**Kick-off: low-profile lifting mobile robot (AMR), 600 kg**

Our customers' assembly halls still move part racks by hand truck. They want a driverless robot that runs under a rack, lifts it and takes it to the line, sideways too, because there is no room to turn there.

**Load and racks**
- Payload 600 kg, its centre within 80 mm of the deck's middle and up to 450 mm above the deck.
- Racks have 900 mm clear between their legs and an underside 420 mm above the floor. Carried, their feet are at least 30 mm up. A lift takes 4 s at most.
- Deck at least 1,200 x 550 mm. Existing fixtures bolt on with M8 screws and reach 8 mm into an opening of 250 x 120 mm, centred 485 mm ahead of the middle.

**Travel**
- Any direction without turning first: at least 1 m/s lengthwise and 0.4 m/s sideways, laden.
- Turns on the spot within 1.85 m.
- Stops within 10 mm of the codes already stuck to the floors.
- Keeps its grip over dips of 5 mm.

**Duty and safety**
- 8 h on a charge, and at most 2.5 h to recharge, unattended.
- The battery comes out at the side and can't drop on the fitter.
- People share the aisles: ISO 3691-4 applies. Indoor, dry; no static charge may build up.
- Own mass 400 kg at most, for the customers' goods lifts.

**Business**
- 100 robots a year.
- Build cost about €15,000 each, with at most €5,000 of dedicated tooling for the whole robot.
- We are a sheet-metal and machine shop with two fitters for this line.

# The design

## What the rack and the load ask for

The rack leaves 420 mm of height and 900 mm of width. I take 400 mm lowered and 800 mm over the bumpers. That leaves 50 mm a side, while 10 mm of position error plus 1° over half the length (13 mm) use 23 mm.

A 60 mm stroke brings the deck to 460 mm, 40 mm above the rack's resting height. The springs give back about 4 mm.

Load cases:

- **Lifting:** 600 kg plus about 44 kg of deck and subframe, 6.3 kN.
- **Stopping:** 950 kg laden, with the robot taken at 350 kg to be safe, at 1.3 m/s² is 1.24 kN, or 62 N m on each of two driven wheels of 100 mm radius.
- **Tipping:** sideways, with the payload's centre 910 mm above the floor.

## Moving sideways without eight motors

| Choice | Option | Verdict |
|---|---|---|
| Travel | Two fixed drive wheels | Can't go sideways |
| | Four roller-rimmed (mecanum) wheels | Four motors, but small rollers carry the load into every floor joint |
| | Four steered drive wheels | Eight motors and reducers; too dear |
| | **Two steered drive wheels, two castors** | Four motors, plain 200 mm wheels |
| Lift | Scissor | From 80 mm height with 600 mm arms, 6.3 kN × cot 7.7° = 47 kN of thrust |
| | Four screws | Four nuts and thrust bearings, and a belt to keep them in step |
| | **Four cranks on two tied shafts** | 6.3 kN × 40 mm = 253 N m, one motor |
| Covers and frame | Castings, moulded covers | Tooling budget gone with the first mould |
| | **Laser-cut sheet, bent and welded** | No moulds or dies, only simple jigs |

The drive wheels stand on one diagonal, at (-170, -480) and (170, 480); the castors take the other. This costs stability. With a castor trailing inward, the tipping line passes only 189 mm from the middle. At 0.5 m/s² sideways the payload's weight acts 80 + 910 × 0.5/9.81 = 126 mm out, so it holds. The safety controller therefore limits sideways travel to 0.5 m/s and 0.5 m/s². Acetal pads 20 mm above the floor, at x ±345, catch a larger roll.

## Keeping both driven wheels down

Four rigid wheels would leave one hanging over a dip, so each drive module hangs on a rocker. Its pivots lie 170 mm from the wheel and only 75 mm above the floor. Drive and brake force then change the wheel's load by 75/170 = 0.44 of themselves. Pivots at the rocker plate's own height, about 249 mm, would make that 1.46.

Two coil springs press down 322 mm from the pivot. At 26 mm of compression each gives about 190 N, so the wheel gets 2 × 190 × 322/170 = 0.72 kN, plus the module's weight: about 1 kN empty. Polyurethane springs inside the coils join in under the payload, to an estimated 2.8 kN. The rocker can droop 3°, or 9 mm at the wheel.

## Traction and steering

| Axis | Needed | Given |
|---|---|---|
| Wheel | 62 N m in a stop | 2.4 N m × 25, less losses: 54 rated, 140 peak |
| Steering | 0.7 × 2.8 kN × 15 mm ≈ 29 N m of scrub | 0.64 × 35 × 5, less losses: 80 rated |
| Lift | 253 N m | 1.27 × 300, less losses: 320 rated |

At 115 rpm the wheel runs 1.2 m/s with its motor at 2,875 rpm. A bolted crossed roller bearing carries the fork. It sits inside the steering ring gear, which keeps the module low. The steering turns ±120°, so the traction motor's leads cross it by a slip ring and none is twisted.

## A lift in 132 mm of height

Between the lift's base and the lowered deck there are 132 mm. Two cross shafts with 30 mm journals carry four cranks. Their rollers run in tracks under the deck, and a rod ties the shafts. The cranks swing 97°, from 49° below level to 49° above. Four 25 mm columns in ball bushes keep the deck level. The 1.5 N m motor brake holds 450 N m at the shaft, against 253.

The final gear pair has 90 mm centres, and its backlash is used up if they close by 0.41 mm. Welding would move them more than I can allow. So side plates and motor bracket are machined loose, then screwed and dowelled to the base. At 102° a pin in the gear meets the motor bracket.

Aprons 95 mm deep hang from the deck, 5 mm inside the cover's rim, and still overlap it when raised. A plate under the deck's opening keeps fingers out of the gears.

## What 100 a year means for the pieces

| Pieces | Material | Process and what it asks |
|---|---|---|
| Base, webs, bulkheads, shelves | S235, 5–8 mm | Laser; tenons in slots place the main plates for welding |
| Covers, panels, hatch | DC01, 1.5 mm | Laser, bent; edges broken 0.3 mm |
| Plates of fork, rocker and lift | S355, 8–20 mm | Laser; milled only where they seat or locate something |
| Shafts, pins, levers, cranks, motor bracket | C45 | Turned or milled from bar and block |
| Gears; roller tracks | 42CrMo4 | Hobbed; milled with hardened flanks |
| Deck | 6061-T6, 10 mm | Routed; all holes through from above |
| Side aprons | 5052-H32, 2 mm | Laser, one bend |
| Switch pockets, light bezels, spring saddles | PA12 | Sintered, so no mould |
| Tip pads | Acetal | Turned |

The deck is aluminium because it weighs 21 kg; the same plate in steel would weigh 62 kg and use up much of the mass margin.

Bought: motors, reducers, wheels, castors, bearings, slip rings, battery, drives, scanners and safety controller. At this volume, developing any of them would cost more than it saves.

## Power, leads and stops

A 48 V, 60 Ah pack holds 2.88 kWh; at 290 W mean that is 9.9 h. Charging at 30 A takes about 2 h through contacts at the rear. A conductive strap drains the frame, since polyurethane tyres insulate it.

Each end's controls, lights and sensors plug into one junction box; the front box's trunks run in a duct beside the lift. Laser scanners in two opposite corners, bumpers and stop buttons at both ends start a ramp under power. The wheel brakes only hold, or act if power fails or a ramp isn't kept. A camera under the middle reads the floor codes.

## Built on benches, served from the side

The frame is welded first and takes its electrical plates. Drive modules and lift are built on benches: modules drop in from above and get their springs there, and the lift goes in whole with four M10 screws. Then come harness, side panels, battery, end covers and deck.

For service the magnetic hatch lifts off, two screws free the lock plate, and the pack slides out. A pawl stops it after 200 mm until a finger lifts it. A scanner must come off before its end cover does; dowels restore its aim.

## Check against the brief

- **Payload 600 kg, 80 mm off centre, 450 mm up:** met against tipping within the sideways limits above, 126 mm of 189 mm. The strength of lift and frame under it has yet to be calculated.
- **Rack:** met in size; 400 mm high, 800 mm wide. Feet about 36 mm up under a central load; how far a load 80 mm off leans the robot, and lowers a foot toward the 30 mm, must be worked out with the new polyurethane springs.
- **Lift time:** met; 97° at 50°/s is 1.9 s plus ramps.
- **Deck:** met; 1,320 x 630 mm, M8 threads, opening 250 x 120 mm and 10 mm deep down to the guard plate.
- **Speed:** met; 1.2 m/s along, 0.5 m/s across.
- **Turning:** met; 1.64 m over the bumpers.
- **Stopping within 10 mm:** to be tested.
- **5 mm dips:** met for driving; about 0.8 kN stays on the driven wheel empty, 1 kN laden. Not met in a full laden stop: the rear wheel must brake with 0.62 kN on 1 − 0.44 × 0.62 = 0.73 kN, a friction of 0.85 against the 0.7 taken for steering. The lengthwise ramp must drop to 0.8 m/s², which asks for 0.38 kN on 0.83 kN, a friction of 0.46, and takes 0.9 m; a stop with a wheel in a dip is to be tested.
- **8 h:** not shown yet; 9.9 h with a new pack at the assumed mean power. 8 h take 2.32 kWh, 81% of the pack, so the mean power must be measured and set against an aged pack's capacity. **Recharge:** 2 h by calculation, to be tested.
- **Battery at the side:** not met once the pawl is lifted; nothing then holds its 28 kg. A trolley hooked to the robot must carry the pack, and only hooking it on may release the pawl.
- **ISO 3691-4:** not met as drawn; the scanners look out 283 to 322 mm above the floor, over the standard's lying test body of 200 mm diameter. They must look out below 200 mm, through new openings in the covers and in the frame's corners, whose side webs reach 196 mm. The safety functions' performance levels must be calculated, and the rest is to be tested.
- **Static charge:** to be tested.
- **Mass:** met; 321 kg specified, and the sums above allow for 350 kg. The first robot will be weighed.
- **Build cost and tooling:** not costed. Sheet construction, sintered plastics, four travel motors and bought units serve it. Before release, both must be costed against €15,000 and €5,000.
- **100 a year with two fitters:** open until the assembly hours are added up.

Trade-offs, with what must change before release:

- A sideways stop by the brakes alone may roll the laden robot about 5°, onto its pads. To be tested. Weaker wheel brakes must keep such a stop to 0.5 m/s²; lengthwise they then take at least 1.2² / (2 × 0.5) = 1.44 m, and the scanners' fields must cover the weakest brake's distance plus the reaction time's.
- At the end of the bump springs a wheel may see an estimated 7.4 kN, 5.9 kN of it from the polyurethane, above the 6 kN rating of its reducer's bearings and the wheel's own 700 kg. Polyurethane springs 0.6 times as stiff must bring this to 1.5 + 0.6 × 5.9 = 5.0 kN; under the payload the wheel then keeps about 2.5 kN.
- Friction under the spring saddle bends the spring posts to and fro. A 2 mm root radius gives an estimated fatigue safety of only 1.4. Thicker stems must raise it to at least 2, with wider slots in the rocker and wider bores in saddles, stop rings and polyurethane springs.
- The lowered deck leaves a 20 mm gap above the rim, so the lift moves only while the scanners' near fields are clear.
- One M8 thread in the deck lies 1 mm from the opening and shouldn't carry load. It must be left out.

The model that follows has none of these changes yet. Next:

1. Redraw deck, posts, saddles, stop rings, rockers, pawl, scanner mounts, frame corners and end covers, design the battery trolley, choose brakes and polyurethane springs anew, and set the lower ramp and longer fields. Release waits for this and for the calculations named above.
2. Try ramps and fields on the first robot, before it carries loads among people.

design.py (build123d, millimetres) builds the pieces and their assembly, and ends with product, the parts list, where each made piece names the folder of its shop programs. Its other words: bodies: what moves as one, the first standing still; joins: how the copies of a body hold; joints: a tree, each at 0 in the pose drawn; holds_by: the pair that keeps a setting, or hand, or load; stops: copies that meet at the end of a range; loops: pins that close a linkage; couples: gears, screws, belts and cables; followers: pushed along until they touch; rolls: how it runs on the floor; springs: their two ends; cables: drawn only; order: each copy with the way it comes from, and how far; show: about six seconds of the product at work; along: threaded on before the wire is fixed; bends: pressed aside as the other moves; carries: the load of its use; yearly: how many are made in a year; spec: the ratings, loads, sizes and flows of such a product; drives: what moves each axis; tools: tool points with their payload; unit: two parts of one bought reducer or screw. Part 1 of 5:

FILE: design.py
"""Omnidirectional lifting carrier for 600 kg: two steered drive wheels, two castors and a crank lift under the deck.
x runs across, y along with the control end at -y, z up from the floor. The rear half is the front half turned about z."""

import math
from functools import cache

from build123d import *


# ---- Deck
DECK_W, DECK_L, DECK_T, DECK_R, HEIGHT = 630, 1320, 10, 100, 400
DECK_Z = HEIGHT - DECK_T
DECK_WINDOW, DECK_WINDOW_Y, DECK_WINDOW_R = (250, 120), -485, 7
BEAM_X, DECK_SCREW_YS = 168, (-590, -305, 305, 590)
APRON_SCREW_X, APRON_SCREW_YS = 250, (-550, -200, 200, 550)
DECK_TAPS = [(s * APRON_SCREW_X, y) for s in (-1, 1) for y in APRON_SCREW_YS] + [(x, s * y) for s in (-1, 1) for xs, y in (((-200, 0, 200), 200), ((0,), 550), ((-200, 0, 200), 600)) for x in xs]  # M8
DECK_DOWELS, DECK_DOWEL_D, DECK_SINK = [(-195, -628), (195, 628)], 8, 17.9  # countersink to ISO 10642 M8
APRON_H, APRON_GAP, APRON_T, APRON_EAR = 95, 5, 2, 12  # aprons hang from the deck inside the cover's rim, and still reach behind it when the deck is up
LEDGE_T, LEDGE_STUDS, LEDGE_HOLE = 3, [(x, -651) for x in (-180, 0, 180)], (5.5, 8.5)  # shuts the top between rim and end apron; plastic, for the aerials under it

# ---- Covers
BODY_W, BODY_L, BODY_R, SKIN = 780, 1480, 80, 1.5
SKIRT_Z, SHOULDER_Z, TIER_Z = 47, 256, 370
TIER_W, TIER_L, TIER_CORNER, TIER_RIM = 620, 1320, 100, 15
SEAM_Y, SEAM_GAP = 485, 1.6
EDGE_BREAK = 0.3  # on the cut edges of covers, deck and base plate that a hand meets
HATCH_Y0, HATCH_Y1, HATCH_Z = -263, 137, 98
HATCH_Y = (HATCH_Y0 + HATCH_Y1) / 2
TAB_L = 174  # the side panels reach down between the bumpers
HANDLE, HANDLE_CUT, HANDLE_PITCH, HANDLE_Z, HANDLE_DEEP = (92, 40), (85, 34), 224, 208, 21
HEAD_D, HEAD_H, SEAM_SCREW_OFF, SEAM_SCREW_ZS, END_SCREW_X, END_SCREW_Z = 24, 3, 16, (94, 222), 230, 79
LIGHT, LIGHT_X, LIGHT_Z, LENS, BEZEL_T = (210, 38), 150, 231, (196, 26, 2), 2.5
LIGHT_BODY, LIGHT_BOARD, LIGHT_SCREW_X, LIGHT_PLUG_X = (202, 30, 12), (200, 28), 95, -72
PANEL_Z = 148.5
WINDOW, WINDOW_CUT = (140, 40, 3), (128, 28)
CONTROL, CONTROL_X, CONTROL_R, CONTROL_DEEP, CONTROL_SCREW_X = (106, 69), -172, 8, 20, -70
SWITCH_XS, SWITCH_Z = (-26, 20), 14.5
STUD_X, STUD_Z, POCKET_WALL = 65, 25, 2.5
STOP_RIM, STOP_ROOM, STOP_X, STOP_DEEP, STOP_DISC = (116, 79, 3), (104, 62), 170, 40, (60, 1)
STOP_FLOOR = 4
CUT_PLAY, BARB = 0.3, (20, 1.1, 5)  # snap-in pieces: play a side; barb's width, height and ramp
SCANNER_OPENING, SCANNER_OPENING_Z, SCANNER_NOTCH, SCANNER_OUT = 106, 343, 103, 71
SCANNER, SCANNER_Z, SCANNER_HEAD = (60, 60, 45), 238, (44, 39)
SCANNER_EAR, SCANNER_BRACKET_T, SCANNER_DOWEL, SCANNER_DOWELS = 38, 5, (4, 10), [(-14, -22), (16, 22)]  # the dowels keep its aim when it is taken off for the cover
SCANNER_DOWEL_PRESS = 0.02  # the dowels stand in through holes, and only their fit holds them
BUMPER_OUT, BUMPER_IN, BUMPER_H, BUMPER_END = 10, 4, 16, 97
SKIRT_RELIEF, SKIRT_RELIEF_X = (36, 2), 135  # in the end cover's lower edge, over the bumper
CLEARANCE = 30
BOARD_T = 1.6

# ---- Frame
PLATE_T, SHELF_T, RAIL_T, STRIP_T = 5, 8, 10, 3
BASE_TOP = CLEARANCE + PLATE_T
WEB_X, BULKHEAD_Y, END_Y = 360, 270, 688.5  # inner faces
SHELF_Z, RAIL_TOP, RAIL_W, WINDOW_BAR_W = 180, 250, 50, 15
SHELF_TOP = SHELF_Z + SHELF_T
STRIP_GAP = 1  # the strips clear the covers' inner corners
WEB_TOP = SHOULDER_Z - SKIN - STRIP_GAP - STRIP_T
TENON, TENON_PLAY, WEB_TENONS, CROSS_TENONS = (40, 4), 0.2, (-640, -330, 0, 330, 640), (-270, 0, 270)
SEAM_STRIP_W, RIB_W, STRIP_Z0, MAGNET_D, MAGNET_OFF, MAGNET_ZS = 60, 50, 60, 15, 12.5, (130, 215, 320, 348)
RIBS = [(1, HATCH_Y0), (1, HATCH_Y1), (-1, -250), (-1, 250)]  # side, y
WHEEL_WELL_D, CASTOR_WELL_D, MODULE_WELL_D = 350, 216, 284
LOOM_X, LOOM_Z, GROMMET, LEAD_GROMMET = 20, 212, (40, 32, 46), (20, 15, 26)  # grommets: hole, bore, flange
CHARGE_LEAD_X, CHARGE_LEAD_Z = 70, 120
ISOLATOR_Y, ISOLATOR_Z, ISOLATOR_HOLE_D, ISOLATOR_RING = 170, 150, 32, (70, 64, 78)  # its knob is reached through the left panel
STOP_LEAD_Y, BUMPER_LEAD_X, BUMPER_LEAD_Z, BUMPER_BOOT = -665, 95, 40, (6, 6)
TIP_PAD, TIP_PAD_X, TIP_PAD_Y, TIP_PAD_SINK = (50, 10, 3), 345, 640, 2  # diameter, height, chamfer; at 5 degrees of roll they meet the floor and double the track
EARTH_AT, EARTH_STRAP, EARTH_RUNS = (120, -120), (20, 2), (10, 20, 22)  # width, thickness; round the screw, down and along the floor; it drains the frame's static charge, beside the codes' tracks
HATCH_SWITCH_AT, HATCH_SWITCH_D, HATCH_TAG_T, HATCH_SWITCH_GAP = (103.5, 172), 12, 8, 3  # M12 x 1; an open hatch stops all axes

# ---- Battery
BATTERY, BATTERY_Z, BATTERY_X1 = (464, 300, 130), 102, 361.5
TRAY_T, TRAY_LIP, SLIDE_W, SLIDE_T = 2, 28, 20, 3
SIDE_PLAY, TOP_PLAY, TRAY_TENON_Y = 1, 2.5, 110  # round the pack; the tenons place the tray's floor under the socket
TRAY_Z = BATTERY_Z - SLIDE_T - TRAY_T
TRAY_W, TRAY_H = BATTERY[1] + 2 * (SIDE_PLAY + SLIDE_T + TRAY_T), BATTERY[2] + TOP_PLAY + 2 * (SLIDE_T + TRAY_T)
TRAY_X0 = BATTERY_X1 - BATTERY[0]
LOCK, LOCK_Z, LOCK_PITCH, LOCK_PAD, LOCK_PAD_PITCH = (346, 30, 5), 125, 332, (20, 4), 260  # its screws stand beside the pack, above the hatch's sill
SOCKET_Z, SOCKET_INSERT, SOCKET_PITCH, SOCKET_PIN, SOCKET_PIN_PITCH = 155, (55, 25), 76, (6, 14), 42
SOCKET_ROOM = 2.5  # round the insert, which floats by 1.5
CATCH_X, CATCH_Y, CATCH_OUT, CATCH_PLATE, CATCH_GROOVE = 346, -147, 200, (25, 38), (14, 6)  # a pawl lies in a groove of the pack and stops it before its weight is past the sill
PAWL_REACH, PAWL_HUB_D, PAWL_TIP_D, PAWL_HOLE_D, PAWL_SHOULDER, PAWL_THREAD = 30, 14, 8, 5.2, (5, 6), (4, 10)  # on a shoulder screw 5 x 6, M4
CATCH_Z = RAIL_TOP - RAIL_T / 2
PAWL_DROP = CATCH_Z - (BATTERY_Z + BATTERY[2] - CATCH_GROOVE[1] + PAWL_TIP_D / 2)

# ---- Drive module: origin on the floor under the steering axis, +x toward the motor, +y toward the pivot
STEER_X, STEER_Y, STEER_RANGE = -170, -480, 120
WHEEL_D, WHEEL_W, RIM_D, HUB_D, HUB_FLANGE_D, RIM_STEP, RIM_CIRCLE = 200, 60, 164, 112, 150, 11, 132
AXLE_Z = WHEEL_D / 2
CHEEK_X, CHEEK_T, CHEEK_W, REDUCER_CIRCLE = 36, 12, 130, 104
REDUCER_ANGLES = [a + b for a in (0, 90, 180, 270) for b in (-15, 15)]
FORK_Z, FORK_T, LUG, GUSSET_T, GUSSET_Y, LEAD_NOTCH = 195, 10, (134, 20), 8, 57, (44, 26)
SLEW_D, SLEW_OD, SLEW_B, SLEW_PITCH, SLEW_INNER_CIRCLE, SLEW_OUTER_CIRCLE, SLEW_SINK, SLEW_SCREWS = 90, 210, 25, 147.5, 112, 187, 8.6, 12  # crossed roller bearing RU148
RING_FLOOR, RING_H, RING_BORE, RING_FOOT_D = 9, 30, 160, 228
RING_Z = FORK_Z + FORK_T
SLEW_Z = RING_Z + RING_FLOOR
STEER_M, RING_TEETH, STEER_PINION_TEETH, STEER_PINION_W, STEER_PINION_Z, BACKLASH = 2, 120, 24, 24, 212, 0.15
STEER_CENTRES = STEER_M * (RING_TEETH + STEER_PINION_TEETH) / 2
HUB_FLANGE, HUB_SPIGOT, HUB_BORE = (132, 3), 8, 56.2
SLIP_D, SLIP_L, SLIP_SUNK, SLIP_FLANGE, SLIP_CIRCLE, SLIP_ROTOR_D, SLIP_PLUG_X = 56, 100, 18, (84, 4), 73, 40, -38  # slip ring
SLIP_Z, SLIP_PLUG_ZS = SLEW_Z + SLEW_B + HUB_FLANGE[1] + HUB_SPIGOT, dict(motor=62, encoder=44)
SLIP_TONGUE, DRIVER, DRIVER_PITCH = (6, 16, 3.5), (24, 134, 2), 120  # the strip on the fork that turns its rotor
ROCKER_Z, ROCKER_T = SLEW_Z + SLEW_B + HUB_FLANGE[1], 12
ROCKER_TOP = ROCKER_Z + ROCKER_T
PIVOT_Y, PIVOT_Z, JOURNAL_D, PIN_COLLAR_D, PIN_PRESS, ROCKER_SWING = 170, 75, 20, 28, 0.06, 3  # the pivot lies low, so that driving and braking hardly jack the rocker
LEG_X, LEG_W, LEG_T, ROCKER_SIDE, TAIL_CUT = 124, 40, 20, 80, 14  # the legs stand outside the traction motor's sweep, and the tail rises inside the cover's cut corner
BLOCK_X, BLOCK, BLOCK_PITCH, BUSH = 151, (66, 50, 20), 46, (26, 20, 32, 3)  # bush: outside, length, flange and its thickness
PAD, PAD_T = (44, 70), 10
POST_X, POST_Y, POST_D, POST_SLOT, POST_TIP, COLLAR_D, STOP_RING_T, STOP_GAP, TOMMY_D, TOMMY_Z = 26, -152, 10, (12, 32), (8, 22, 16), 22, 6, 17, 6, 25  # tip: size, length, thread
POST_ROOT_R = 2  # where the stem leaves the collar: the saddle's friction bends the post to and fro
SPRING_OD, SPRING_WIRE, SPRING_FITTED, SPRING_FREE, SPRING_COILS, CAP_D, CAP_T, CAP_SPIGOT_D, CAP_SPIGOT = 42, 4, 74, 100, 6.5, 44, 6, 32, 4  # 1 kN on the wheel when empty
SADDLE_T, SADDLE_R, SADDLE_GUIDE, SADDLE_RANGE = 8, 100, 16.5, (-17, 18)
SPRING_Z = ROCKER_TOP + SADDLE_T
SPRING_TOP = SPRING_Z + SPRING_FITTED
BUMP_SPRING = (10.5, 25, 50)  # ISO 10069: bore, outside, length; 3.5 mm short of its seat when empty, it brings the wheel to 2.8 kN under the payload
STOP_CIRCLE, STOP_PIN, STOP_PIN_ANGLE, STEER_SWITCH_ANGLE = 264, (16, 60), 44, 53  # the lug trips a switch at 123 degrees and meets a pin at 128
STOP_PIN_PRESS = 0.03  # the pins hang from the rocker, and only their fit holds them
GUARD_X0, GUARD_X1, GUARD_W, GUARD_Z, GUARD_GAP, GUARD_SCREW = 121, 177, 66, 200, 2, (140, 43)  # round the steering pinion
STEER_HEAD, STEER_HEAD_AXIS, STEER_HEAD_FACE = (60, 40, 52, 5, 14), 78, 42  # body, pilot, screw circle, screw, shaft
WHEEL_RATIO, STEER_HEAD_RATIO, LIFT_HEAD_RATIO = 25, 35, 100
CASTOR_X, CASTOR_Y, CASTOR_D, CASTOR_TRAIL, CASTOR_PLATE, CASTOR_HOLES = 245, -520, 125, 35, (135, 105, 8), (105, 80)
CASTOR_ARM, CASTOR_SWING, CASTOR_SPRING, CASTOR_SPRING_Y = (75, 27, 32), 7.6, (16, 32, 62), 25  # sprung, so that the payload bears on the drive wheels too

# ---- Servo motors, standard 80 and 60 flanges
TRACTION = dict(square=80, pilot=70, circle=90, screw=6, shaft=19, reach=35, flange=9, stator=85, brake=32, rotor=42)
STEERING = dict(square=60, pilot=50, circle=70, screw=5, shaft=14, reach=30, flange=8, stator=58, brake=0, rotor=30)
LIFTING = dict(square=60, pilot=50, circle=70, screw=5, shaft=14, reach=30, flange=8, stator=72, brake=26, rotor=32)
ENCODER_L, PLUG = 20, (22, 24, 16)

# ---- Lift
STROKE, CRANK_R, LEVER_R, SHAFT_YS, SHAFT_Z, SHAFT_D, SHAFT_BODY_D = 60, 40, 50, (-380, 300), 316, 30, 35
SWING = math.degrees(math.asin(STROKE / 2 / CRANK_R))
LIFT_STOP, LIFT_PIN, LIFT_PIN_R, LIFT_PIN_ANGLE, LIFT_PIN_PRESS = 102, (16, 50), 48, 60, 0.03  # 5 degrees past the stroke a pin in the gear meets the motor bracket
SHAFT_X0, SHAFT_X1, CRANK_X, CRANK_T, LEVER_X, LEVER_T, ARM_HUB_D, ARM_TIP_D = -209, 239, 134, 22, 202.5, 32, 54, 32
ROLLER_D, ROLLER_W, ROLLER_SIDE, ROLLER_STUD, STUD_L, STUD_THREAD, STUD_NUT = 35, 18, 0.8, 16, 32.5, 17, (24, 8)  # cam follower CF16
TRACK_X, TRACK_T, TRACK_Y0, TRACK_Y1, TRACK_LIP, TRACK_SCREWS = 158, 20, 17, 74, 8, (26, 54)  # measured from its shaft
LIFT_BASE_T, SIDE_X, SIDE_T, SIDE_TIP, DRIVER_HOLE_D, LIFT_SCREW = 8, 182, 12, 48, 14, (218, 250)
LIFT_TOP = RAIL_TOP + LIFT_BASE_T
SIDE_SCREW_YS, SIDE_DOWEL_YS, SIDE_THREAD = (-212, -70, 70, 212), (-250, 250), (6, 14)  # the side plates are screwed on from below
DOWEL, DOWEL_OUT, DOWEL_PRESS, DOWEL_PLAY, DOWEL_SLOT = (6, 20), 7, 0.03, 0.03, 8  # side plates and motor bracket each stand in a hole and a slot of the base, which keeps the gears' centres
HOLDER_D, HOLDER_FLANGE, HOLDER_CIRCLE, HOLDER_ANGLES, SHAFT_BUSH = 50, (88, 6), 72, (215, 325), (34, 16, 42, 2)  # bush: outside, length, flange and its thickness
CLIP_T, CLIP_GROOVE, CLIP_XS, SHIM = 1.5, (28.6, 1.6), (-203.2, LEVER_X + LEVER_T), (30, 42, 1)  # circlips to DIN 471, by their inner faces; the shim is picked from 0.5, 1 and 1.5 for 0.3 to 0.8 of float
LIFT_M, GEAR_TEETH, LIFT_PINION_TEETH, GEAR_W, GEAR_HUB, GEAR_X, GEAR_BOSS_D, GEAR_POCKET = 2.5, 54, 18, 30, (56, 16), 100, 44, (32, 9)  # the pocket takes a follower's nut
GEAR_L, LIFT_PINION_W = CRANK_X - GEAR_X + GEAR_HUB[1], GEAR_W + 6
LIFT_MOTOR_Y = SHAFT_YS[0] + LIFT_M * (GEAR_TEETH + LIFT_PINION_TEETH) / 2
BRACKET_X, BRACKET_T, BRACKET_Y1, LIFT_HEAD, LIFT_HEAD_L = 83, 12, -205, (90, 68, 80, 6, 22), 120  # gearhead: body, pilot, screw circle, screw, shaft
BRACKET_SEAT, BRACKET_HOLE_D, BRACKET_SINK = 4, 40, (11, 6.5)  # the gearhead's screws lie sunk beside the gear
FOOT_X, FOOT_Y0, FOOT_T, FOOT_SCREW_X, FOOT_SCREW_YS, FOOT_DOWEL_YS = 127, -320, 13, 113, (-308, -262, -215), (-285, -238)  # the motor bracket's foot, under the pinion
LIFT_CABLES, P_CLIP = dict(motor=(10, 270, 1), encoder=(7, 300, -1)), (10, 1.2, 8, 5)  # diameter, height, side of the screw; clip: width, band, screw from the cable, end from the screw
P_CLIP_YS, P_CLIP_SHIFT = (-160, -115, -60), 7  # they hold the cables to the side plate, 22 mm from the guide plate
COLUMN_X, COLUMN_Y, COLUMN_D, COLUMN_H, COLUMN_SPIGOT, COLUMN_SEAT = 105, 170, 25, 129, 18, (28, 1)  # the seats are faced in one plane
COLUMN_FLOAT = 1  # the columns go in through their bushes and are tightened last, with the subframe as their gauge
HOOD_X, HOOD_W, HOOD_Y0, HOOD_Y1, HOOD_TOP, HOOD_SCREWS = 146, 46, -458, -228, 386, [(158, -262), (158, -240)]  # over the lift's gears
HOOD_LIP_X, HOOD_LIP_Y0, HOOD_LIP_Y1, HOOD_LIP_H = 92, -425, -341, 38  # screens the gear's inner side
WINDOW_PLATE_Y = -412  # a floor under the deck's window keeps fingers and dirt out of the lift
LINEAR_H, LINEAR_W, LINEAR_L, LINEAR_HOLES = 26, 76, 67, (54, 50)  # housed ball bush SC25
GUIDE_Y = COLUMN_Y - LINEAR_H
LINEAR_Z = LIFT_TOP + 2 + LINEAR_L / 2
GUIDE_PLATE_T, BEAM, BEAM_WALL, BEAM_R, BEAM_L, BOSS_D = 8, 40, 3, 4.5, 1204, 16
END_TUBE_Y = (BEAM_L - BEAM) / 2
BEAM_Z = DECK_Z - BEAM
ROD_AF, ROD_INSET, ROD_END_W, ROD_SPACER, WASHER_T = 18, 32, 16, (12.2, 20, 6), 2.5  # the rod's screws pass 26 mm inside the cover's rim
ROD_X = LEVER_X + LEVER_T + ROD_SPACER[2] + ROD_END_W / 2
SWITCH_BRACKET_Y, SWITCH_BRACKET_T, LIFT_SWITCH_ZS, SWITCH_SCREW, SWITCH_LEAD_AT, SWITCH_GAP = 170, 2, (315, 339), (14, 188), (38, 208), 1.5
SHAFT_PLAY, JOURNAL_PLAY, END_WASHER = 0.04, 0.08, (28, 3)
POST_THREAD, TRACK_THREAD, ROD_THREAD, COLUMN_THREAD, BOSS_THREAD, SLIP_THREAD = (8, 14), (8, 20), (12, 28), (10, 20), (8, 18), (4, 8)  # size and depth
KEYS = {14: (5, 5, 3, 2.3), 19: (6, 6, 3.5, 2.8), 22: (6, 6, 3.5, 2.8), 30: (8, 7, 4, 3.3)}  # DIN 6885 by shaft: width, height, depth in shaft and hub
SHORT_KEY, LONG_KEY = 32, 70
CRANK_KEY_X, LONG_KEY_X, LEVER_KEY_X = CRANK_X + 0.5 + SHORT_KEY / 2, 120, LEVER_X + LEVER_T / 2
SHAFT_KEYS = [[(-CRANK_KEY_X, SHORT_KEY), middle, (LEVER_KEY_X, SHORT_KEY)] for middle in ((LONG_KEY_X, LONG_KEY), (CRANK_KEY_X, SHORT_KEY))]  # x and length, front and rear
SHOULDER_XS = (GEAR_X - GEAR_HUB[1], CRANK_X)  # the right shoulder, front and rear

# ---- Electrics: places in the plan
E_PLATE_T, EAR_T = 8, 3
E_TOP = BASE_TOP + E_PLATE_T
DRIVE_PLATE, DRIVE_ROW_Y, POWER_PLATE, POWER_PLATE_AT = (680, 96), 174, (226, 340), (-235, -50)
DRIVE_XS = {"front traction": -280, "rear steering": -230, "lift": -180, "front steering": 230, "rear traction": 280}
UNITS = {  # case width, length and height; pitch of the two M4 screws along y
    "drive": (40, 64, 110, 78), "safety": (100, 64, 70, 78), "inertial": (34, 40, 20, 54), "fuse": (34, 70, 30, 84), "isolator": (64, 52, 55, 66),
    "contactor": (44, 44, 62, 58), "resistor": (22, 50, 16, 64), "diodes": (40, 44, 20, 58), "converter": (56, 96, 36, 110), "junction": (50, 120, 25, 134),
    "blocker": (24, 50, 25, 64), "chopper": (50, 50, 80, 64), "speaker": (70, 70, 36, 84), "bridge": (70, 70, 28, 84), "computer": (190, 110, 52, 124)}
SAFETY_AT, INERTIAL_AT, CONTROLLER_AT = (-90, DRIVE_ROW_Y), (0, DRIVE_ROW_Y), (115, DRIVE_ROW_Y)
FUSE_AT, DIODES_AT, CONVERTER_AT, POWER_BOARD_AT = (-215, -165), (-270, -170), (-165, -35), (-250, 74)
CHARGE_FUSE_AT, PRECHARGE_AT, BLOCKER_AT, CHOPPER_AT = (-160, -160), (-267, -6), (-267, -88), (-225, -6)
CONTACTORS_AT = [(-305, -85), (-305, -8), (-228, -80)]  # two in series for the drives, one for charging
JUNCTION_AT, SPEAKER_AT, COMPUTER_AT = (78, -595), (148, -595), (165, -365)  # on the shelf
CONTROLLER_BOARD, POWER_BOARD, BOARD_INSET, BOARD_RISE, LID_RISE, LID_T = (150, 84), (170, 80), 5, 10, 40, 2
CAMERA, CAMERA_PITCH, END_UNIT_PITCH, END_LEAD_D = (56, 56, 50), 74, 110, 24
DUCT_X, DUCT, DUCT_T, DUCT_SCREW_Y = 280, (46, 550, 30), 1.5, 255

CLEAR = {3: 3.4, 4: 4.5, 5: 5.5, 6: 6.6, 8: 9, 10: 11, 12: 13.5}  # clearance holes, ISO 273
PITCH = {3: 0.5, 4: 0.7, 5: 0.8, 6: 1, 8: 1.25, 10: 1.5, 12: 1.75}
TAP_DRILL = {3: 2.5, 4: 3.3, 5: 4.2, 6: 5, 8: 6.8, 10: 8.5, 12: 10.2}
CAP_HEAD = {4: (7, 3), 5: (8.5, 4), 6: (10, 5), 8: (13, 6), 10: (16, 8), 12: (18, 10)}  # ISO 4762: head, key
SIDES = (1, -1)
SIDES_OF = ("front", "rear")
UP, DOWN = (Align.CENTER, Align.CENTER, Align.MIN), (Align.CENTER, Align.CENTER, Align.MAX)
CORNER = (Align.MIN, Align.MIN)
X, Y, Z, NX, NY, NZ = (1, 0, 0), (0, 1, 0), (0, 0, 1), (-1, 0, 0), (0, -1, 0), (0, 0, -1)
CUT = Mode.SUBTRACT


# ================================================================ Sketch helpers
def at(point, z=Z, x=None):
    """A place, with the ways that its z and x point."""
    return Plane(origin=point, x_dir=x, z_dir=z).location


def polar(d, angle):
    return d / 2 * math.cos(math.radians(angle)), d / 2 * math.sin(math.radians(angle))


def ring_of(d, count, start=0):
    return [polar(d, start + 360 * k / count) for k in range(count)]


def grid(w, h, at=(0, 0)):
    return [(at[0] + a * w / 2, at[1] + b * h / 2) for a in SIDES for b in SIDES]


def ears(kind, at):
    return [(at[0], at[1] + s * UNITS[kind][3] / 2) for s in SIDES]


def board_holes(size, at=(0, 0)):
    return [(at[0] + k * (size[0] / 2 - BOARD_INSET), at[1] + s * (size[1] / 2 - BOARD_INSET)) for k in (-1, 0, 1) for s in SIDES]


def holes(d, places):
    with Locations(*places):
        Circle(d / 2, mode=CUT)


def window(x0, x1, y0, y1, r):
    with Locations(((x0 + x1) / 2, (y0 + y1) / 2)):
        RectangleRounded(abs(x1 - x0), abs(y1 - y0), r, mode=CUT)


def outline(*corners):
    """A face through corners (x, y) or (x, y, radius)."""
    with BuildSketch() as sketch:
        with BuildLine():
            Polyline(*[c[:2] for c in corners], close=True)
        make_face()
        for x, y, r in (c for c in corners if len(c) == 3):
            fillet(sketch.vertices().sort_by_distance((x, y, 0))[0], r)
    return sketch.sketch


def bent(t, r, *middle):
    """The section of a sheet t thick, bent with inner radius r along its middle line."""
    with BuildSketch() as sketch:
        with BuildLine():
            FilletPolyline(*middle, radius=r + t / 2)
        trace(line_width=t)
    return sketch.sketch


def turned(*half):
    """Half a section through (radius, z), to revolve about z."""
    return Plane.XZ * outline(*half)


def teeth(module, count):
    """Involute teeth of 20 degrees, one centred on +x."""
    pitch, pressure = module * count / 2, math.radians(20)
    base, tip, root = pitch * math.cos(pressure), pitch + module, pitch - 1.25 * module
    involute = lambda a: math.tan(a) - a
    half = lambda r: (math.pi * module / 2 - BACKLASH) / (2 * pitch) + involute(pressure) - involute(math.acos(min(base / r, 1)))
    spot = lambda r, a: Vector(r * math.cos(a), r * math.sin(a))
    start, step, edges = max(base, root), 2 * math.pi / count, []
    for k in range(count):
        flank = lambda r, side: spot(r, k * step + side * half(r))
        for side in (-1, 1):
            edges.append(Edge.make_three_point_arc(*(flank(r, side) for r in (start, pitch, tip))))
            if start > root:
                edges.append(Edge.make_line(flank(root, side), flank(start, side)))
        edges.append(Edge.make_three_point_arc(flank(tip, -1), spot(tip, k * step), flank(tip, 1)))
        edges.append(Edge.make_three_point_arc(flank(root, 1), spot(root, (k + 0.5) * step), spot(root, (k + 1) * step - half(root))))
    return Face(Wire(edges))


def keyed_bore(d, length):
    """Cuts a bore along z with its keyway toward +x, and a lead-in at both ends."""
    width, _, _, deep = KEYS[d]
    revolve(turned((0, 0), (d / 2 + 0.5, 0), (d / 2, 0.5), (d / 2, length - 0.5), (d / 2 + 0.5, length), (0, length)), Axis.Z, mode=CUT)
    Box(d / 2 + deep, width, length, align=(Align.MIN, Align.CENTER, Align.MIN), mode=CUT)


def key_floor(d, z):
    return at((d / 2 - KEYS[d][2], 0, z), X, Z)


def keyseat(d, z, length):
    """Cuts the seat of a parallel key into the +x side of a shaft along z."""
    with BuildSketch(key_floor(d, z)) as seat:
        SlotOverall(length, KEYS[d][0])
    extrude(seat.sketch, d / 2, dir=X, mode=CUT)


def tapped(d, deep):
    """Cuts a blind thread down from the current places, over a deeper core hole with the drill's point."""
    r, floor = TAP_DRILL[d] / 2, -deep - 3 * PITCH[d]
    with BuildPart() as hole:
        revolve(turned((0, 0), (d / 2, 0), (d / 2, -deep), (r, -deep), (r, floor), (0, floor - 0.6 * r)), Axis.Z)
    add(hole.part, mode=CUT)


def barbs(half_height, xs):
    """Catches on the upper and lower wall of a piece that snaps into the cover."""
    width, height, ramp = BARB
    for x in xs:
        for s in SIDES:
            root, tip, z = s * half_height, s * (half_height + height), -SKIN - CUT_PLAY
            extrude(Plane.YZ.offset(x) * outline((root, z), (tip, z), (tip, z - 0.8), (root, z - ramp)), width / 2, both=True)


def break_edges(t, *mates):
    """Chamfers the cut edges of a sheet t thick on both faces; where it is welded to a mate they stay square."""
    across = lambda edge: edge.geom_type == GeomType.LINE and abs(edge.length - t) < 0.001
    welded = lambda edge: any(mate.distance_to(edge @ 0.5) < 0.01 for mate in mates)
    sides = faces().filter_by(lambda face: any(map(across, face.edges())))
    chamfer([edge for edge in sides.edges() if not across(edge) and not welded(edge)], EDGE_BREAK)


def socket(key, deep, z):
    """Cuts a hexagon socket down from height z."""
    extrude(Plane.XY.offset(z) * outline(*ring_of(key / math.cos(math.pi / 6), 6)), deep, dir=NZ, mode=CUT)


# ================================================================ Deck and covers
END_FACE = Plane.XZ.offset(BODY_L / 2)  # x across, y up, z out of the front cover
SIDE_FACE = Plane.YZ.offset(BODY_W / 2)
SCANNER_WALL = Pos((TIER_W - TIER_CORNER) / 2, (TIER_CORNER - TIER_L) / 2) * Rot(0, 0, -45)  # +x leaves the cut corner
SCANNER_AT = SCANNER_WALL * Pos(SCANNER_OUT, 0)
SCANNER_FEET, SCANNER_PLUG = [(-58, -20), (-58, 20)], (18, 28)
SEAM_SCREWS = [(s * SEAM_SCREW_OFF, z) for s in SIDES for z in SEAM_SCREW_ZS]
WALL_H = TIER_Z - SKIN - SHOULDER_Z


@cache
def make_deck(broken=True):
    with BuildPart() as deck:
        with BuildSketch():
            RectangleRounded(DECK_W, DECK_L, DECK_R)
            with Locations((0, DECK_WINDOW_Y)):
                RectangleRounded(*DECK_WINDOW, DECK_WINDOW_R, mode=CUT)
            holes(8, DECK_TAPS)
            holes(DECK_DOWEL_D, DECK_DOWELS)
        extrude(amount=DECK_T)
        if broken:
            break_edges(DECK_T)
        with Locations(*[(s * BEAM_X, y, DECK_T) for s in SIDES for y in DECK_SCREW_YS]):
            CounterSinkHole(CLEAR[8] / 2, DECK_SINK / 2, counter_sink_angle=90)
    return deck.part


@cache
def make_end_skirt(broken=True):
    x, y, seam = (BODY_W - SKIN) / 2, (SKIN - BODY_L) / 2, -SEAM_Y - SEAM_GAP / 2
    with BuildPart() as skirt:
        extrude(Plane.XY.offset(SKIRT_Z) * bent(SKIN, BODY_R - SKIN, (-x, seam), (-x, y), (x, y), (x, seam)), SHOULDER_Z - SKIN - SKIRT_Z, dir=Z)
        with BuildSketch(END_FACE):
            with Locations((CONTROL_X, PANEL_Z)):
                RectangleRounded(*CONTROL, CONTROL_R)
            with Locations((-SKIRT_RELIEF_X, SKIRT_Z), (SKIRT_RELIEF_X, SKIRT_Z)):
                RectangleRounded(SKIRT_RELIEF[0], 2 * SKIRT_RELIEF[1], 1)
        extrude(amount=-SKIN, mode=CUT)
        if broken:
            break_edges(SKIN, Pos(0, 0, SHOULDER_Z - SKIN) * make_shoulder(False))
        with BuildSketch(END_FACE):  # bezels, pane and screw heads cover these edges
            with Locations((-LIGHT_X, LIGHT_Z), (LIGHT_X, LIGHT_Z)):
                Rectangle(LIGHT_BODY[0] + 2 * CUT_PLAY, LIGHT_BODY[1] + 2 * CUT_PLAY)
            with Locations((0, PANEL_Z)):
                RectangleRounded(*WINDOW_CUT, 3)
            with Locations((STOP_X, PANEL_Z)):
                RectangleRounded(*(v + 2 * POCKET_WALL + 2 * CUT_PLAY for v in STOP_ROOM), 4)
            with Locations((CONTROL_X + CONTROL_SCREW_X, PANEL_Z)):
                Circle(CLEAR[3] / 2)
            with Locations((-END_SCREW_X, END_SCREW_Z), (END_SCREW_X, END_SCREW_Z)):
                Circle(4)
        extrude(amount=-SKIN, mode=CUT)
        with BuildSketch(Plane.YZ):
            with Locations(*[(-SEAM_Y - SEAM_SCREW_OFF, z) for z in SEAM_SCREW_ZS]):
                Circle(4)
        extrude(amount=BODY_W, both=True, mode=CUT)
    return skirt.part


def tier_line(inset):
    """The upper tier's plan round one end, set in from its outer face."""
    x, y, seam, lean = TIER_W / 2 - inset, inset - TIER_L / 2, -SEAM_Y - SEAM_GAP / 2, TIER_CORNER - inset * (1 - math.tan(math.pi / 8))
    return [(-x, seam), (-x, y + lean), (lean - x, y), (x - lean, y), (x, y + lean), (x, seam)]


@cache
def make_shoulder(broken=True):
    x, y, seam = BODY_W / 2, -BODY_L / 2, -SEAM_Y - SEAM_GAP / 2
    with BuildPart() as shoulder:
        with BuildSketch():
            add(outline((x, seam), (x, y, BODY_R), (-x, y, BODY_R), (-x, seam), *tier_line(SKIN)))
            with Locations(SCANNER_WALL):
                RectangleRounded(2 * SCANNER_NOTCH, SCANNER_OPENING, 3, mode=CUT)
        extrude(amount=SKIN)
        if broken:
            break_edges(SKIN, Pos(0, 0, SKIN - SHOULDER_Z) * make_end_skirt(False), Pos(0, 0, SKIN) * make_upper_wall(False))
    return shoulder.part


@cache
def make_upper_wall(broken=True):
    with BuildPart() as wall:
        extrude(bent(SKIN, SKIN, *tier_line(SKIN / 2)), WALL_H, dir=Z)
        with BuildSketch(SCANNER_WALL * Plane.YZ.location):
            RectangleRounded(SCANNER_OPENING, 2 * (SCANNER_OPENING_Z - SHOULDER_Z), 6)
        extrude(amount=2 * SKIN, both=True, mode=CUT)
        if broken:
            break_edges(SKIN, Pos(0, 0, -SKIN) * make_shoulder(False), Pos(0, 0, WALL_H) * make_top_rim(False))
    return wall.part


@cache
def make_top_rim(broken=True):
    with BuildPart() as rim:
        extrude(outline(*tier_line(0), *tier_line(TIER_RIM)[::-1]), SKIN, dir=Z)
        if broken:
            break_edges(SKIN, Pos(0, 0, -WALL_H) * make_upper_wall(False))
    return rim.part


APRON_X = TIER_W / 2 - TIER_RIM - APRON_GAP
APRON_SCREWS = [(APRON_SCREW_X, y) for y in APRON_SCREW_YS]


def cut_corner(inset):
    """x - y along the upper tier's cut corner, set in from its outer face."""
    return (TIER_W + TIER_L) / 2 - TIER_CORNER - inset * math.sqrt(2)


@cache
def make_cover_ledge():
    inset = SKIN + 1
    outer, inner, corner = inset - TIER_L / 2, -BEAM_L / 2 - SKIN - APRON_GAP, cut_corner(inset)
    with BuildPart() as ledge:
        extrude(outline((-corner - outer, outer, 4), (corner + outer, outer, 4), (corner + inner, inner, 2), (-corner - inner, inner, 2)), LEDGE_T, dir=Z)
        with Locations(*[(*p, LEDGE_T) for p in LEDGE_STUDS]):  # the countersink clears the stud's weld
            CounterSinkHole(*(d / 2 for d in LEDGE_HOLE), counter_sink_angle=90)
    return ledge.part


@cache
def make_side_apron():
    """Hangs from the deck's underside at z = 0, and comes off with it."""
    t, end = APRON_T, APRON_SCREW_YS[-1]
    with BuildPart() as apron:
        extrude(Plane.XZ * bent(t, t, (APRON_SCREW_X - APRON_EAR, -t / 2), (APRON_X - t / 2, -t / 2), (APRON_X - t / 2, -APRON_H)), end - t, both=True)
        with BuildSketch():
            with Locations(APRON_SCREWS[0], APRON_SCREWS[-1]):
                RectangleRounded(2 * APRON_EAR, 2 * APRON_EAR, 4)
        extrude(amount=-t)
        with Locations(*APRON_SCREWS):
            Hole(CLEAR[8] / 2, t)
    return apron.part


@cache
def make_end_apron():
    """Shuts the subframe's end; its wings follow the cover's cut corners."""
    x, y, corner = APRON_X - SKIN / 2, -(BEAM_L + SKIN) / 2, cut_corner(TIER_RIM + APRON_GAP + SKIN / 2)
    with BuildPart() as apron:
        extrude(bent(SKIN, SKIN, (-x, x - corner), (-corner - y, y), (corner + y, y), (x, x - corner)), APRON_H - 1, dir=Z)
    return apron.part


def side_section(bottom):
    """Wall, shoulder, upper wall and rim of a side cover, across the robot."""
    low, high, mid = (BODY_W - SKIN) / 2, (TIER_W - SKIN) / 2, SKIN / 2
    return Plane.XZ * bent(SKIN, SKIN, (low, bottom), (low, SHOULDER_Z - mid), (high, SHOULDER_Z - mid), (high, TIER_Z - mid), (TIER_W / 2 - TIER_RIM, TIER_Z - mid))


def side_panel(with_hatch, broken):
    with BuildPart() as panel:
        extrude(side_section(CLEARANCE), SEAM_Y - SEAM_GAP / 2, both=True)
        with BuildSketch(Plane.YZ):
            with Locations((-SEAM_Y - TAB_L / 2, 0), (TAB_L / 2, 0)):
                Rectangle(SEAM_Y, SKIRT_Z, align=CORNER)
            if with_hatch:
                with Locations((HATCH_Y0 - SEAM_GAP / 2, HATCH_Z)):
                    Rectangle(HATCH_Y1 - HATCH_Y0 + SEAM_GAP, HEIGHT, align=CORNER)
        extrude(amount=BODY_W, mode=CUT)
        if broken:
            break_edges(SKIN)
        with BuildSketch(Plane.YZ):  # screw heads and the grommet cover these edges
            with Locations(*[(s * (SEAM_Y - SEAM_SCREW_OFF), z) for s in SIDES for z in SEAM_SCREW_ZS]):
                Circle(4)
            if not with_hatch:
                with Locations((ISOLATOR_Y, ISOLATOR_Z)):
                    Circle(ISOLATOR_RING[0] / 2)
        extrude(amount=BODY_W, mode=CUT)
    return panel.part


@cache
def make_right_panel(broken=True):
    return side_panel(True, broken)


@cache
def make_left_panel(broken=True):
    return side_panel(False, broken)


@cache
def make_battery_hatch(broken=True):
    with BuildPart() as hatch:
        extrude(side_section(HATCH_Z), (HATCH_Y1 - HATCH_Y0 - SEAM_GAP) / 2, both=True)
        if broken:
            break_edges(SKIN)
        with BuildSketch(SIDE_FACE):
            with Locations((-HANDLE_PITCH / 2, HANDLE_Z), (HANDLE_PITCH / 2, HANDLE_Z)):
                Rectangle(*HANDLE_CUT)
        extrude(amount=-SKIN, mode=CUT)
    return hatch.part


@cache
def make_recessed_handle():
    w, h = (v - 2 * CUT_PLAY for v in HANDLE_CUT)
    with BuildPart() as handle:
        with BuildSketch():
            RectangleRounded(*HANDLE, 1.5)
        extrude(amount=2)
        Box(w, h, HANDLE_DEEP, align=DOWN)
        with BuildSketch(Plane.XY.offset(2)):
            RectangleRounded(w - 4, h - 4, 2)
        extrude(amount=-HANDLE_DEEP, mode=CUT)
        barbs(h / 2, [0])
    return handle.part


@cache
def make_cover_screw():
    with BuildPart() as screw:
        revolve(turned((0, -12), (2.4, -12), (3, -11.4), (3, 0), (HEAD_D / 2, 0), (HEAD_D / 2, HEAD_H, 1.5), (0, HEAD_H)), Axis.Z)
        socket(4, 2.5, HEAD_H)
    return screw.part


@cache
def make_light_bezel():
    w, h, deep = LIGHT_BODY
    with BuildPart() as bezel:
        with BuildSketch():
            RectangleRounded(*LIGHT, 2)
        extrude(amount=BEZEL_T)
        Box(w, h, deep, align=DOWN)
        with BuildSketch(Plane.XY.offset(BEZEL_T)):
            RectangleRounded(LENS[0] + 0.6, LENS[1] + 0.6, 1.3)
        extrude(amount=-LENS[2], mode=CUT)
        with BuildSketch(Plane.XY.offset(BEZEL_T)):  # the light's way, inside a ledge for the lens
            RectangleRounded(2 * LIGHT_SCREW_X - 8, LENS[1] - 5, 2)
        extrude(amount=-BEZEL_T - deep, mode=CUT)
        with BuildSketch(Plane.XY.offset(-deep)):
            RectangleRounded(w - 4, h - 7, 2)
            with Locations((-w / 2, 0), (w / 2, 0)):  # screw bosses stay
                SlotCenterToCenter(w - 2 * LIGHT_SCREW_X, 7, mode=CUT)
        extrude(amount=deep - 1.5, mode=CUT)
        with Locations((-LIGHT_SCREW_X, 0, -deep), (LIGHT_SCREW_X, 0, -deep)):
            Cylinder(1.15, 9.5, align=UP, mode=CUT)
        barbs(h / 2, [-50, 50])
    return bezel.part


@cache
def make_light_lens():
    with BuildPart() as lens:
        with BuildSketch():
            RectangleRounded(*LENS[:2], 1)
        extrude(amount=LENS[2])
    return lens.part


def bare_board(size, places):
    with BuildPart() as board:
        with BuildSketch():
            RectangleRounded(*size, 2)
            holes(3.2, places)
        extrude(amount=BOARD_T)
    return board.part


@cache
def make_light_board():
    return bare_board(LIGHT_BOARD, [(-LIGHT_SCREW_X, 0), (LIGHT_SCREW_X, 0)])


@cache
def make_centre_window():
    with BuildPart() as pane:
        with BuildSketch():
            RectangleRounded(*WINDOW[:2], 3)
        extrude(amount=WINDOW[2])
    return pane.part


@cache
def make_control_pocket():
    """Lies behind the cover; z = 0 is the cover's outer face."""
    w, h = CONTROL
    with BuildPart() as pocket:
        with BuildSketch(Plane.XY.offset(-SKIN)):
            with Locations(((STUD_X + CONTROL_SCREW_X) / 2, 0)):
                RectangleRounded(STUD_X - CONTROL_SCREW_X + 16, h + 12, 6)
        extrude(amount=-3)
        with Locations((STUD_X, -STUD_Z, -SKIN), (STUD_X, STUD_Z, -SKIN)):  # the recess clears the stud's weld
            CounterBoreHole(CLEAR[4] / 2, 3.2, 1)
        with BuildSketch(Plane.XY.offset(-SKIN)):
            RectangleRounded(w + 2 * POCKET_WALL, h + 2 * POCKET_WALL, CONTROL_R + POCKET_WALL)
        extrude(amount=SKIN - CONTROL_DEEP - POCKET_WALL)
        with BuildSketch():
            RectangleRounded(w, h, CONTROL_R)
        extrude(amount=-CONTROL_DEEP, mode=CUT)
        with Locations((CONTROL_SCREW_X, 0, -SKIN)):
            Cylinder(3.5, 11, align=DOWN)
            Cylinder(1.15, 11, align=DOWN, mode=CUT)
        for z, d in ((SWITCH_Z, 12.3), (-SWITCH_Z, 16.3)):
            with Locations(*[(x, z, -CONTROL_DEEP) for x in SWITCH_XS]):
                Cylinder(d / 2, POCKET_WALL, align=DOWN, mode=CUT)
    return pocket.part


@cache
def make_stop_pocket():
    w, h = (v + 2 * POCKET_WALL for v in STOP_ROOM)
    with BuildPart() as pocket:
        with BuildSketch():
            RectangleRounded(*STOP_RIM[:2], 6)
        extrude(amount=STOP_RIM[2])
        fillet(pocket.edges().group_by(Axis.Z)[-1], 1)
        with BuildSketch():
            RectangleRounded(w, h, 4)
        extrude(amount=-STOP_DEEP - STOP_FLOOR)
        with BuildSketch(Plane.XY.offset(-STOP_DEEP)):
            RectangleRounded(*STOP_ROOM, 1.5)
        extrude(amount=STOP_DEEP + STOP_RIM[2], mode=CUT)
        Cylinder(22.3 / 2, 2 * STOP_DEEP, align=DOWN, mode=CUT)  # standard 22 mm panel hole
        barbs(h / 2, [-22, 22])
    return pocket.part


@cache
def make_bumper():
    x, y = BODY_W / 2, -BODY_L / 2
    with BuildPart() as bumper:
        out, inn, nose = BUMPER_OUT, BUMPER_IN, BUMPER_OUT + BUMPER_IN - 2
        extrude(outline((x + out, -BUMPER_END, nose), (x + out, y - out, BODY_R + out), (-x - out, y - out, BODY_R + out), (-x - out, -BUMPER_END, nose),
                        (inn - x, -BUMPER_END), (inn - x, y + inn, BODY_R - inn), (x - inn, y + inn, BODY_R - inn), (x - inn, -BUMPER_END)), BUMPER_H, dir=Z)
        outer = bumper.edges().filter_by(Plane.XY).filter_by(lambda e: abs((e @ 0.5).X) > x - inn + 0.5 or (e @ 0.5).Y < y or e.geom_type == GeomType.CIRCLE and e.radius > BODY_R)
        fillet(outer, BUMPER_H / 2 - 1)
        with Locations(at((BUMPER_LEAD_X, y + inn, BUMPER_LEAD_Z - CLEARANCE), Y)):  # the lead's boot
            Cylinder(BUMPER_BOOT[0] / 2, BUMPER_BOOT[1], align=UP)
    return bumper.part


@cache
def make_scanner_bracket():
    """Origin under the scanner's axis, on the shelf."""
    t = SCANNER_BRACKET_T
    top, web = SCANNER_Z - SHELF_TOP - t / 2, -SCANNER[0] / 2 - 2
    with BuildPart() as bracket:
        extrude(Plane.XZ * bent(t, t, (web - 34, t / 2), (web, t / 2), (web, top), (SCANNER[0] / 2 - 4, top)), SCANNER_EAR + 8, both=True)
        with Locations((0, -SCANNER_EAR, top), (0, SCANNER_EAR, top)):
            Hole(2)
        with Locations(*[(*p, top) for p in SCANNER_DOWELS]):
            Hole((SCANNER_DOWEL[0] - SCANNER_DOWEL_PRESS) / 2)
        with Locations(*[(x, y, t) for x, y in SCANNER_FEET]):
            Hole(CLEAR[5] / 2)
    return bracket.part


@cache
def make_laser_scanner():
    with BuildPart() as scanner:
        Box(*SCANNER, align=UP)
        fillet(scanner.edges().filter_by(Axis.Z), 3)
        chamfer(scanner.edges().group_by(Axis.Z)[-1], 1.5)
        with BuildSketch():
            RectangleRounded(16, 2 * SCANNER_EAR + 12, 4)
            holes(CLEAR[4], [(0, -SCANNER_EAR), (0, SCANNER_EAR)])
        extrude(amount=EAR_T)
        first, second = map(Vector, SCANNER_DOWELS)
        with BuildSketch():  # a hole and a slot take the dowels
            with Locations(first):
                Circle(SCANNER_DOWEL[0] / 2 + 0.02)
            SlotCenterPoint(second, second + (second - first).normalized(), SCANNER_DOWEL[0] + 0.04)
        extrude(amount=SCANNER_DOWEL[1] - 4, mode=CUT)
        with Locations(at((-SCANNER[0] / 2, 0, SCANNER_PLUG[1]), NX)):  # M12 plug
            Cylinder(7, SCANNER_PLUG[0], align=UP)
    return scanner.part


@cache
def make_scanner_window():
    r, h = SCANNER_HEAD[0] / 2, SCANNER_HEAD[1]
    with BuildPart() as hood:
        revolve(turned((0, 0), (r - 0.5, 0), (r - 0.5, h - 6), (r, h - 6), (r, h, 2), (0, h)), Axis.Z)
    return hood.part


# ================================================================ Frame, welded
def tenons(places):
    with Locations(*[(p, BASE_TOP) for p in places]):
        Rectangle(*TENON, align=(Align.CENTER, Align.MAX))


def both_ends(places):
    return [(s * x, s * y) for s in SIDES for x, y in places]


DRIVE_PLATE_SCREWS = [(x, DRIVE_ROW_Y) for x in (-DRIVE_PLATE[0] / 2 + 12, DRIVE_PLATE[0] / 2 - 12)] + [(x, DRIVE_ROW_Y + 36) for x in (-26, 203)]
POWER_PLATE_SCREWS = grid(POWER_PLATE[0] - 14, POWER_PLATE[1] - 60, (POWER_PLATE_AT[0], POWER_PLATE_AT[1] - 18))
BLOCK_SCREWS = grid(2 * BLOCK_X + BLOCK[2], BLOCK_PITCH, (0, PIVOT_Y))
POSTS = [(s * POST_X, POST_Y) for s in SIDES]
TIP_PADS = grid(2 * TIP_PAD_X, 2 * TIP_PAD_Y)
STOP_PINS = [polar(STOP_CIRCLE, s * STOP_PIN_ANGLE) for s in SIDES]
in_module = lambda places: [(STEER_X + x, STEER_Y + y) for x, y in places]

@cache
def make_base_plate(broken=True):
    inset = BUMPER_IN + STRIP_T
    slot = (TENON[0] + 2 * TENON_PLAY, PLATE_T + 2 * TENON_PLAY)
    with BuildPart() as base:
        with BuildSketch():
            RectangleRounded(BODY_W - 2 * inset, BODY_L - 2 * inset, BODY_R - inset)
            holes(WHEEL_WELL_D, both_ends([(STEER_X, STEER_Y)]))
            holes(CASTOR_WELL_D, both_ends([(CASTOR_X, CASTOR_Y)]))
            holes(CLEAR[8], both_ends(in_module(BLOCK_SCREWS)))  # pins through these place the pivot pads for welding
            for s in SIDES:
                window(s * 45, s * 325, -s * 305, -s * 385, 25)
            RectangleRounded(CAMERA[0] + 2, CAMERA[1] + 2, 4, mode=CUT)
            with Locations(*both_ends([(WEB_X + PLATE_T / 2, y) for y in WEB_TENONS])):
                Rectangle(*slot[::-1], mode=CUT)
            with Locations(*both_ends([(x, y + PLATE_T / 2) for x in CROSS_TENONS for y in (BULKHEAD_Y, END_Y)])):
                Rectangle(*slot, mode=CUT)
        extrude(amount=PLATE_T)
        if broken:
            break_edges(PLATE_T)
        for d, places in ((4, [(0, s * CAMERA_PITCH / 2) for s in SIDES] + [EARTH_AT]), (5, DRIVE_PLATE_SCREWS + POWER_PLATE_SCREWS), (CLEAR[8], TIP_PADS)):  # screws fill these
            with Locations(*places):
                Hole(d / 2)
    return base.part


def tip_pad_section():
    (d, h, edge), bore, sink = TIP_PAD, CLEAR[8] / 2, DECK_SINK / 2 + TIP_PAD_SINK
    return [(bore, sink - bore), (sink, 0), (d / 2 - edge, 0), (d / 2, edge), (d / 2, h), (bore, h)]


@cache
def make_tip_pad():
    with BuildPart() as pad:
        revolve(turned(*tip_pad_section()), Axis.Z)
    return pad.part


@cache
def make_earthing_strap():
    """Origin at its eye, on the base plate's underside. It would hang lower, and the floor bends its tail aside."""
    (width, t), (head, slope, tail) = EARTH_STRAP, EARTH_RUNS
    top, floor = -t / 2, t / 2 - CLEARANCE
    with BuildPart() as strap:
        extrude(Plane.XZ * bent(t, 3 * t, (-head, top), (head, top), (head + slope, floor), (head + slope + tail, floor)), width / 2, both=True)
        Hole(CLEAR[4] / 2)
    return strap.part


@cache
def make_side_web():
    end = END_Y + PLATE_T
    with BuildPart() as web:
        with BuildSketch():
            half = [(end, BASE_TOP), (end, SHELF_TOP + 8), (SEAM_Y + 105, SHELF_TOP + 8), (SEAM_Y + 45, WEB_TOP)]
            add(outline(*half, *[(-y, z) for y, z in half[::-1]]))
            tenons(WEB_TENONS)
            window(HATCH_Y - TRAY_W / 2 - 0.5, HATCH_Y + TRAY_W / 2 + 0.5, TRAY_Z, TRAY_Z + TRAY_H + 1, 3)
            for s in SIDES:
                window(s * 305, s * 440, 70, 150, 20)
                window(s * 530, s * 655, 70, 150, 20)
            holes(5, [(HATCH_Y + s * LOCK_PITCH / 2, LOCK_Z) for s in SIDES])
            holes(HATCH_SWITCH_D, [HATCH_SWITCH_AT])
            holes(ISOLATOR_HOLE_D, [(ISOLATOR_Y, ISOLATOR_Z)])
            holes(4, ears("isolator", (ISOLATOR_Y, ISOLATOR_Z)))
        extrude(amount=PLATE_T)
    return web.part


@cache
def make_bulkhead():
    """Shuts the wheels' spray out of the electrics' bay."""
    with BuildPart() as bulkhead:
        with BuildSketch():
            with Locations((-WEB_X, BASE_TOP)):
                Rectangle(2 * WEB_X, RAIL_TOP - RAIL_T - BASE_TOP, align=CORNER)
            tenons(CROSS_TENONS)
            holes(LEAD_GROMMET[0], [(CHARGE_LEAD_X, CHARGE_LEAD_Z)])
            holes(GROMMET[0], [(LOOM_X, LOOM_Z)])
        extrude(amount=PLATE_T)
    return bulkhead.part


@cache
def make_end_member():
    with BuildPart() as member:
        with BuildSketch():
            with Locations((-WEB_X, BASE_TOP)):
                Rectangle(2 * WEB_X, SHELF_Z - BASE_TOP, align=CORNER)
            tenons(CROSS_TENONS)
            for s in SIDES:
                window(s * 115, s * 300, 105, SHELF_Z - 6, 8)
            holes(6, [(s * END_SCREW_X, END_SCREW_Z) for s in SIDES])
            holes(4, [(s * END_UNIT_PITCH / 2, PANEL_Z) for s in SIDES])
            holes(END_LEAD_D, [(0, PANEL_Z)])
        extrude(amount=PLATE_T)
    return member.part


@cache
def make_shelf():
    with BuildPart() as shelf:
        with BuildSketch():
            with Locations((-WEB_X, -END_Y - PLATE_T)):
                Rectangle(2 * WEB_X, END_Y - BULKHEAD_Y, align=CORNER)
            holes(MODULE_WELL_D, [(STEER_X, STEER_Y)])
            window(STEER_X, STEER_X + 200, STEER_Y - 70, STEER_Y + 70, 20)  # the traction motor passes here
            window(COMPUTER_AT[0] - 75, COMPUTER_AT[0] + 75, COMPUTER_AT[1] - 40, COMPUTER_AT[1] + 40, 20)
            for s in SIDES:  # the rocker's legs and blocks pass here
                window(STEER_X + s * (LEG_X - 6), STEER_X + s * (BLOCK_X + BLOCK[2] + 5), STEER_Y + PIVOT_Y - PAD[1] / 2, -BULKHEAD_Y + 10, 4)
            holes(2 * STOP_PIN[0] + 4, in_module(STOP_PINS))
            holes(CLEAR[10], grid(*CASTOR_HOLES, (CASTOR_X, CASTOR_Y)))
            holes(5, [tuple((SCANNER_AT * Pos(p)).position)[:2] for p in SCANNER_FEET])
            holes(4, ears("junction", JUNCTION_AT) + ears("speaker", SPEAKER_AT) + ears("computer", COMPUTER_AT))
            holes(LEAD_GROMMET[0], [(STOP_X, STOP_LEAD_Y)])
        extrude(amount=SHELF_T)
        with Locations(*[at((x, y, 0), NZ) for x, y in in_module(POSTS)]):
            CounterSinkHole(CLEAR[8] / 2, DECK_SINK / 2, counter_sink_angle=90)
    return shelf.part


@cache
def make_lift_rail():
    with BuildPart() as rail:
        with BuildSketch():
            Rectangle(2 * WEB_X, RAIL_W)
            holes(10, [(s * LIFT_SCREW[0], 0) for s in SIDES])
            holes(4, [(s * DUCT_X, LIFT_SCREW[1] - DUCT_SCREW_Y) for s in SIDES])
        extrude(amount=RAIL_T)
    return rail.part


@cache
def make_pivot_pad():
    with BuildPart() as pad:
        with BuildSketch():
            RectangleRounded(*PAD, 4)
            holes(8, [(0, s * BLOCK_PITCH / 2) for s in SIDES])
        extrude(amount=PAD_T)
    return pad.part


@cache
def make_catch_plate():
    """Stands in from the side web over the battery; origin on the pawl's axis, at its face."""
    (w, length), web = CATCH_PLATE, WEB_X - CATCH_X
    with BuildPart() as plate:
        extrude(outline((web, 0), (web - w, 0, 3), (web - w, -length, 3), (web, -length)), RAIL_T / 2, both=True)
        with Locations(at((0, 0, 0), Y)):
            tapped(*PAWL_THREAD)
    return plate.part


@cache
def make_catch_pawl():
    """Falls by its weight; the pack lifts it on its way in, and a finger on its way out."""
    with BuildPart() as pawl:
        with BuildSketch():
            add(arm_outline((-PAWL_REACH, -PAWL_DROP), PAWL_HUB_D, PAWL_TIP_D))
            Circle(PAWL_HOLE_D / 2, mode=CUT)
        extrude(amount=PLATE_T)
    return pawl.part


@cache
def make_window_bar():
    """Keeps the web from buckling over the battery window."""
    with BuildPart() as bar:
        Box(WINDOW_BAR_W, 2 * LIFT_SCREW[1] + RAIL_W, RAIL_T, align=(Align.MIN, Align.CENTER, Align.MIN))
    return bar.part


@cache
def make_bumper_rail():
    inset = BUMPER_IN + STRIP_T / 2
    x, y = BODY_W / 2 - inset, inset - BODY_L / 2
    with BuildPart() as rail:
        extrude(bent(STRIP_T, BODY_R - BUMPER_IN - STRIP_T, (-x, -BUMPER_END), (-x, y), (x, y), (x, -BUMPER_END)), BUMPER_H, dir=Z)
        with Locations(Location((BUMPER_LEAD_X, y, BUMPER_LEAD_Z - CLEARANCE), (90, 0, 0))):
            Cylinder(CLEAR[BUMPER_BOOT[0]] / 2, 2 * STRIP_T, mode=CUT)
    return rail.part


def cover_strip(width, d, places):
    """An upright that follows the inside of the side covers."""
    low, high = BODY_W / 2 - SKIN - STRIP_T / 2, TIER_W / 2 - SKIN - STRIP_GAP - STRIP_T / 2
    foot, step = STRIP_Z0 + STRIP_T / 2, WEB_TOP + STRIP_T / 2
    with BuildPart() as strip:
        extrude(Plane.XZ * bent(STRIP_T, STRIP_T, (WEB_X + PLATE_T, foot), (low, foot), (low, step), (high, step), (high, TIER_Z - 4)), width / 2, both=True)
        with BuildSketch(SIDE_FACE):
            with Locations(*places):
                Circle(d / 2)
        extrude(amount=-BODY_W / 2, mode=CUT)
    return strip.part


@cache
def make_seam_strip():
    return cover_strip(SEAM_STRIP_W, 8.7, SEAM_SCREWS)


@cache
def make_rib_strip():
    return cover_strip(RIB_W, MAGNET_D + 0.2, [(s * MAGNET_OFF, z) for s in SIDES for z in MAGNET_ZS])
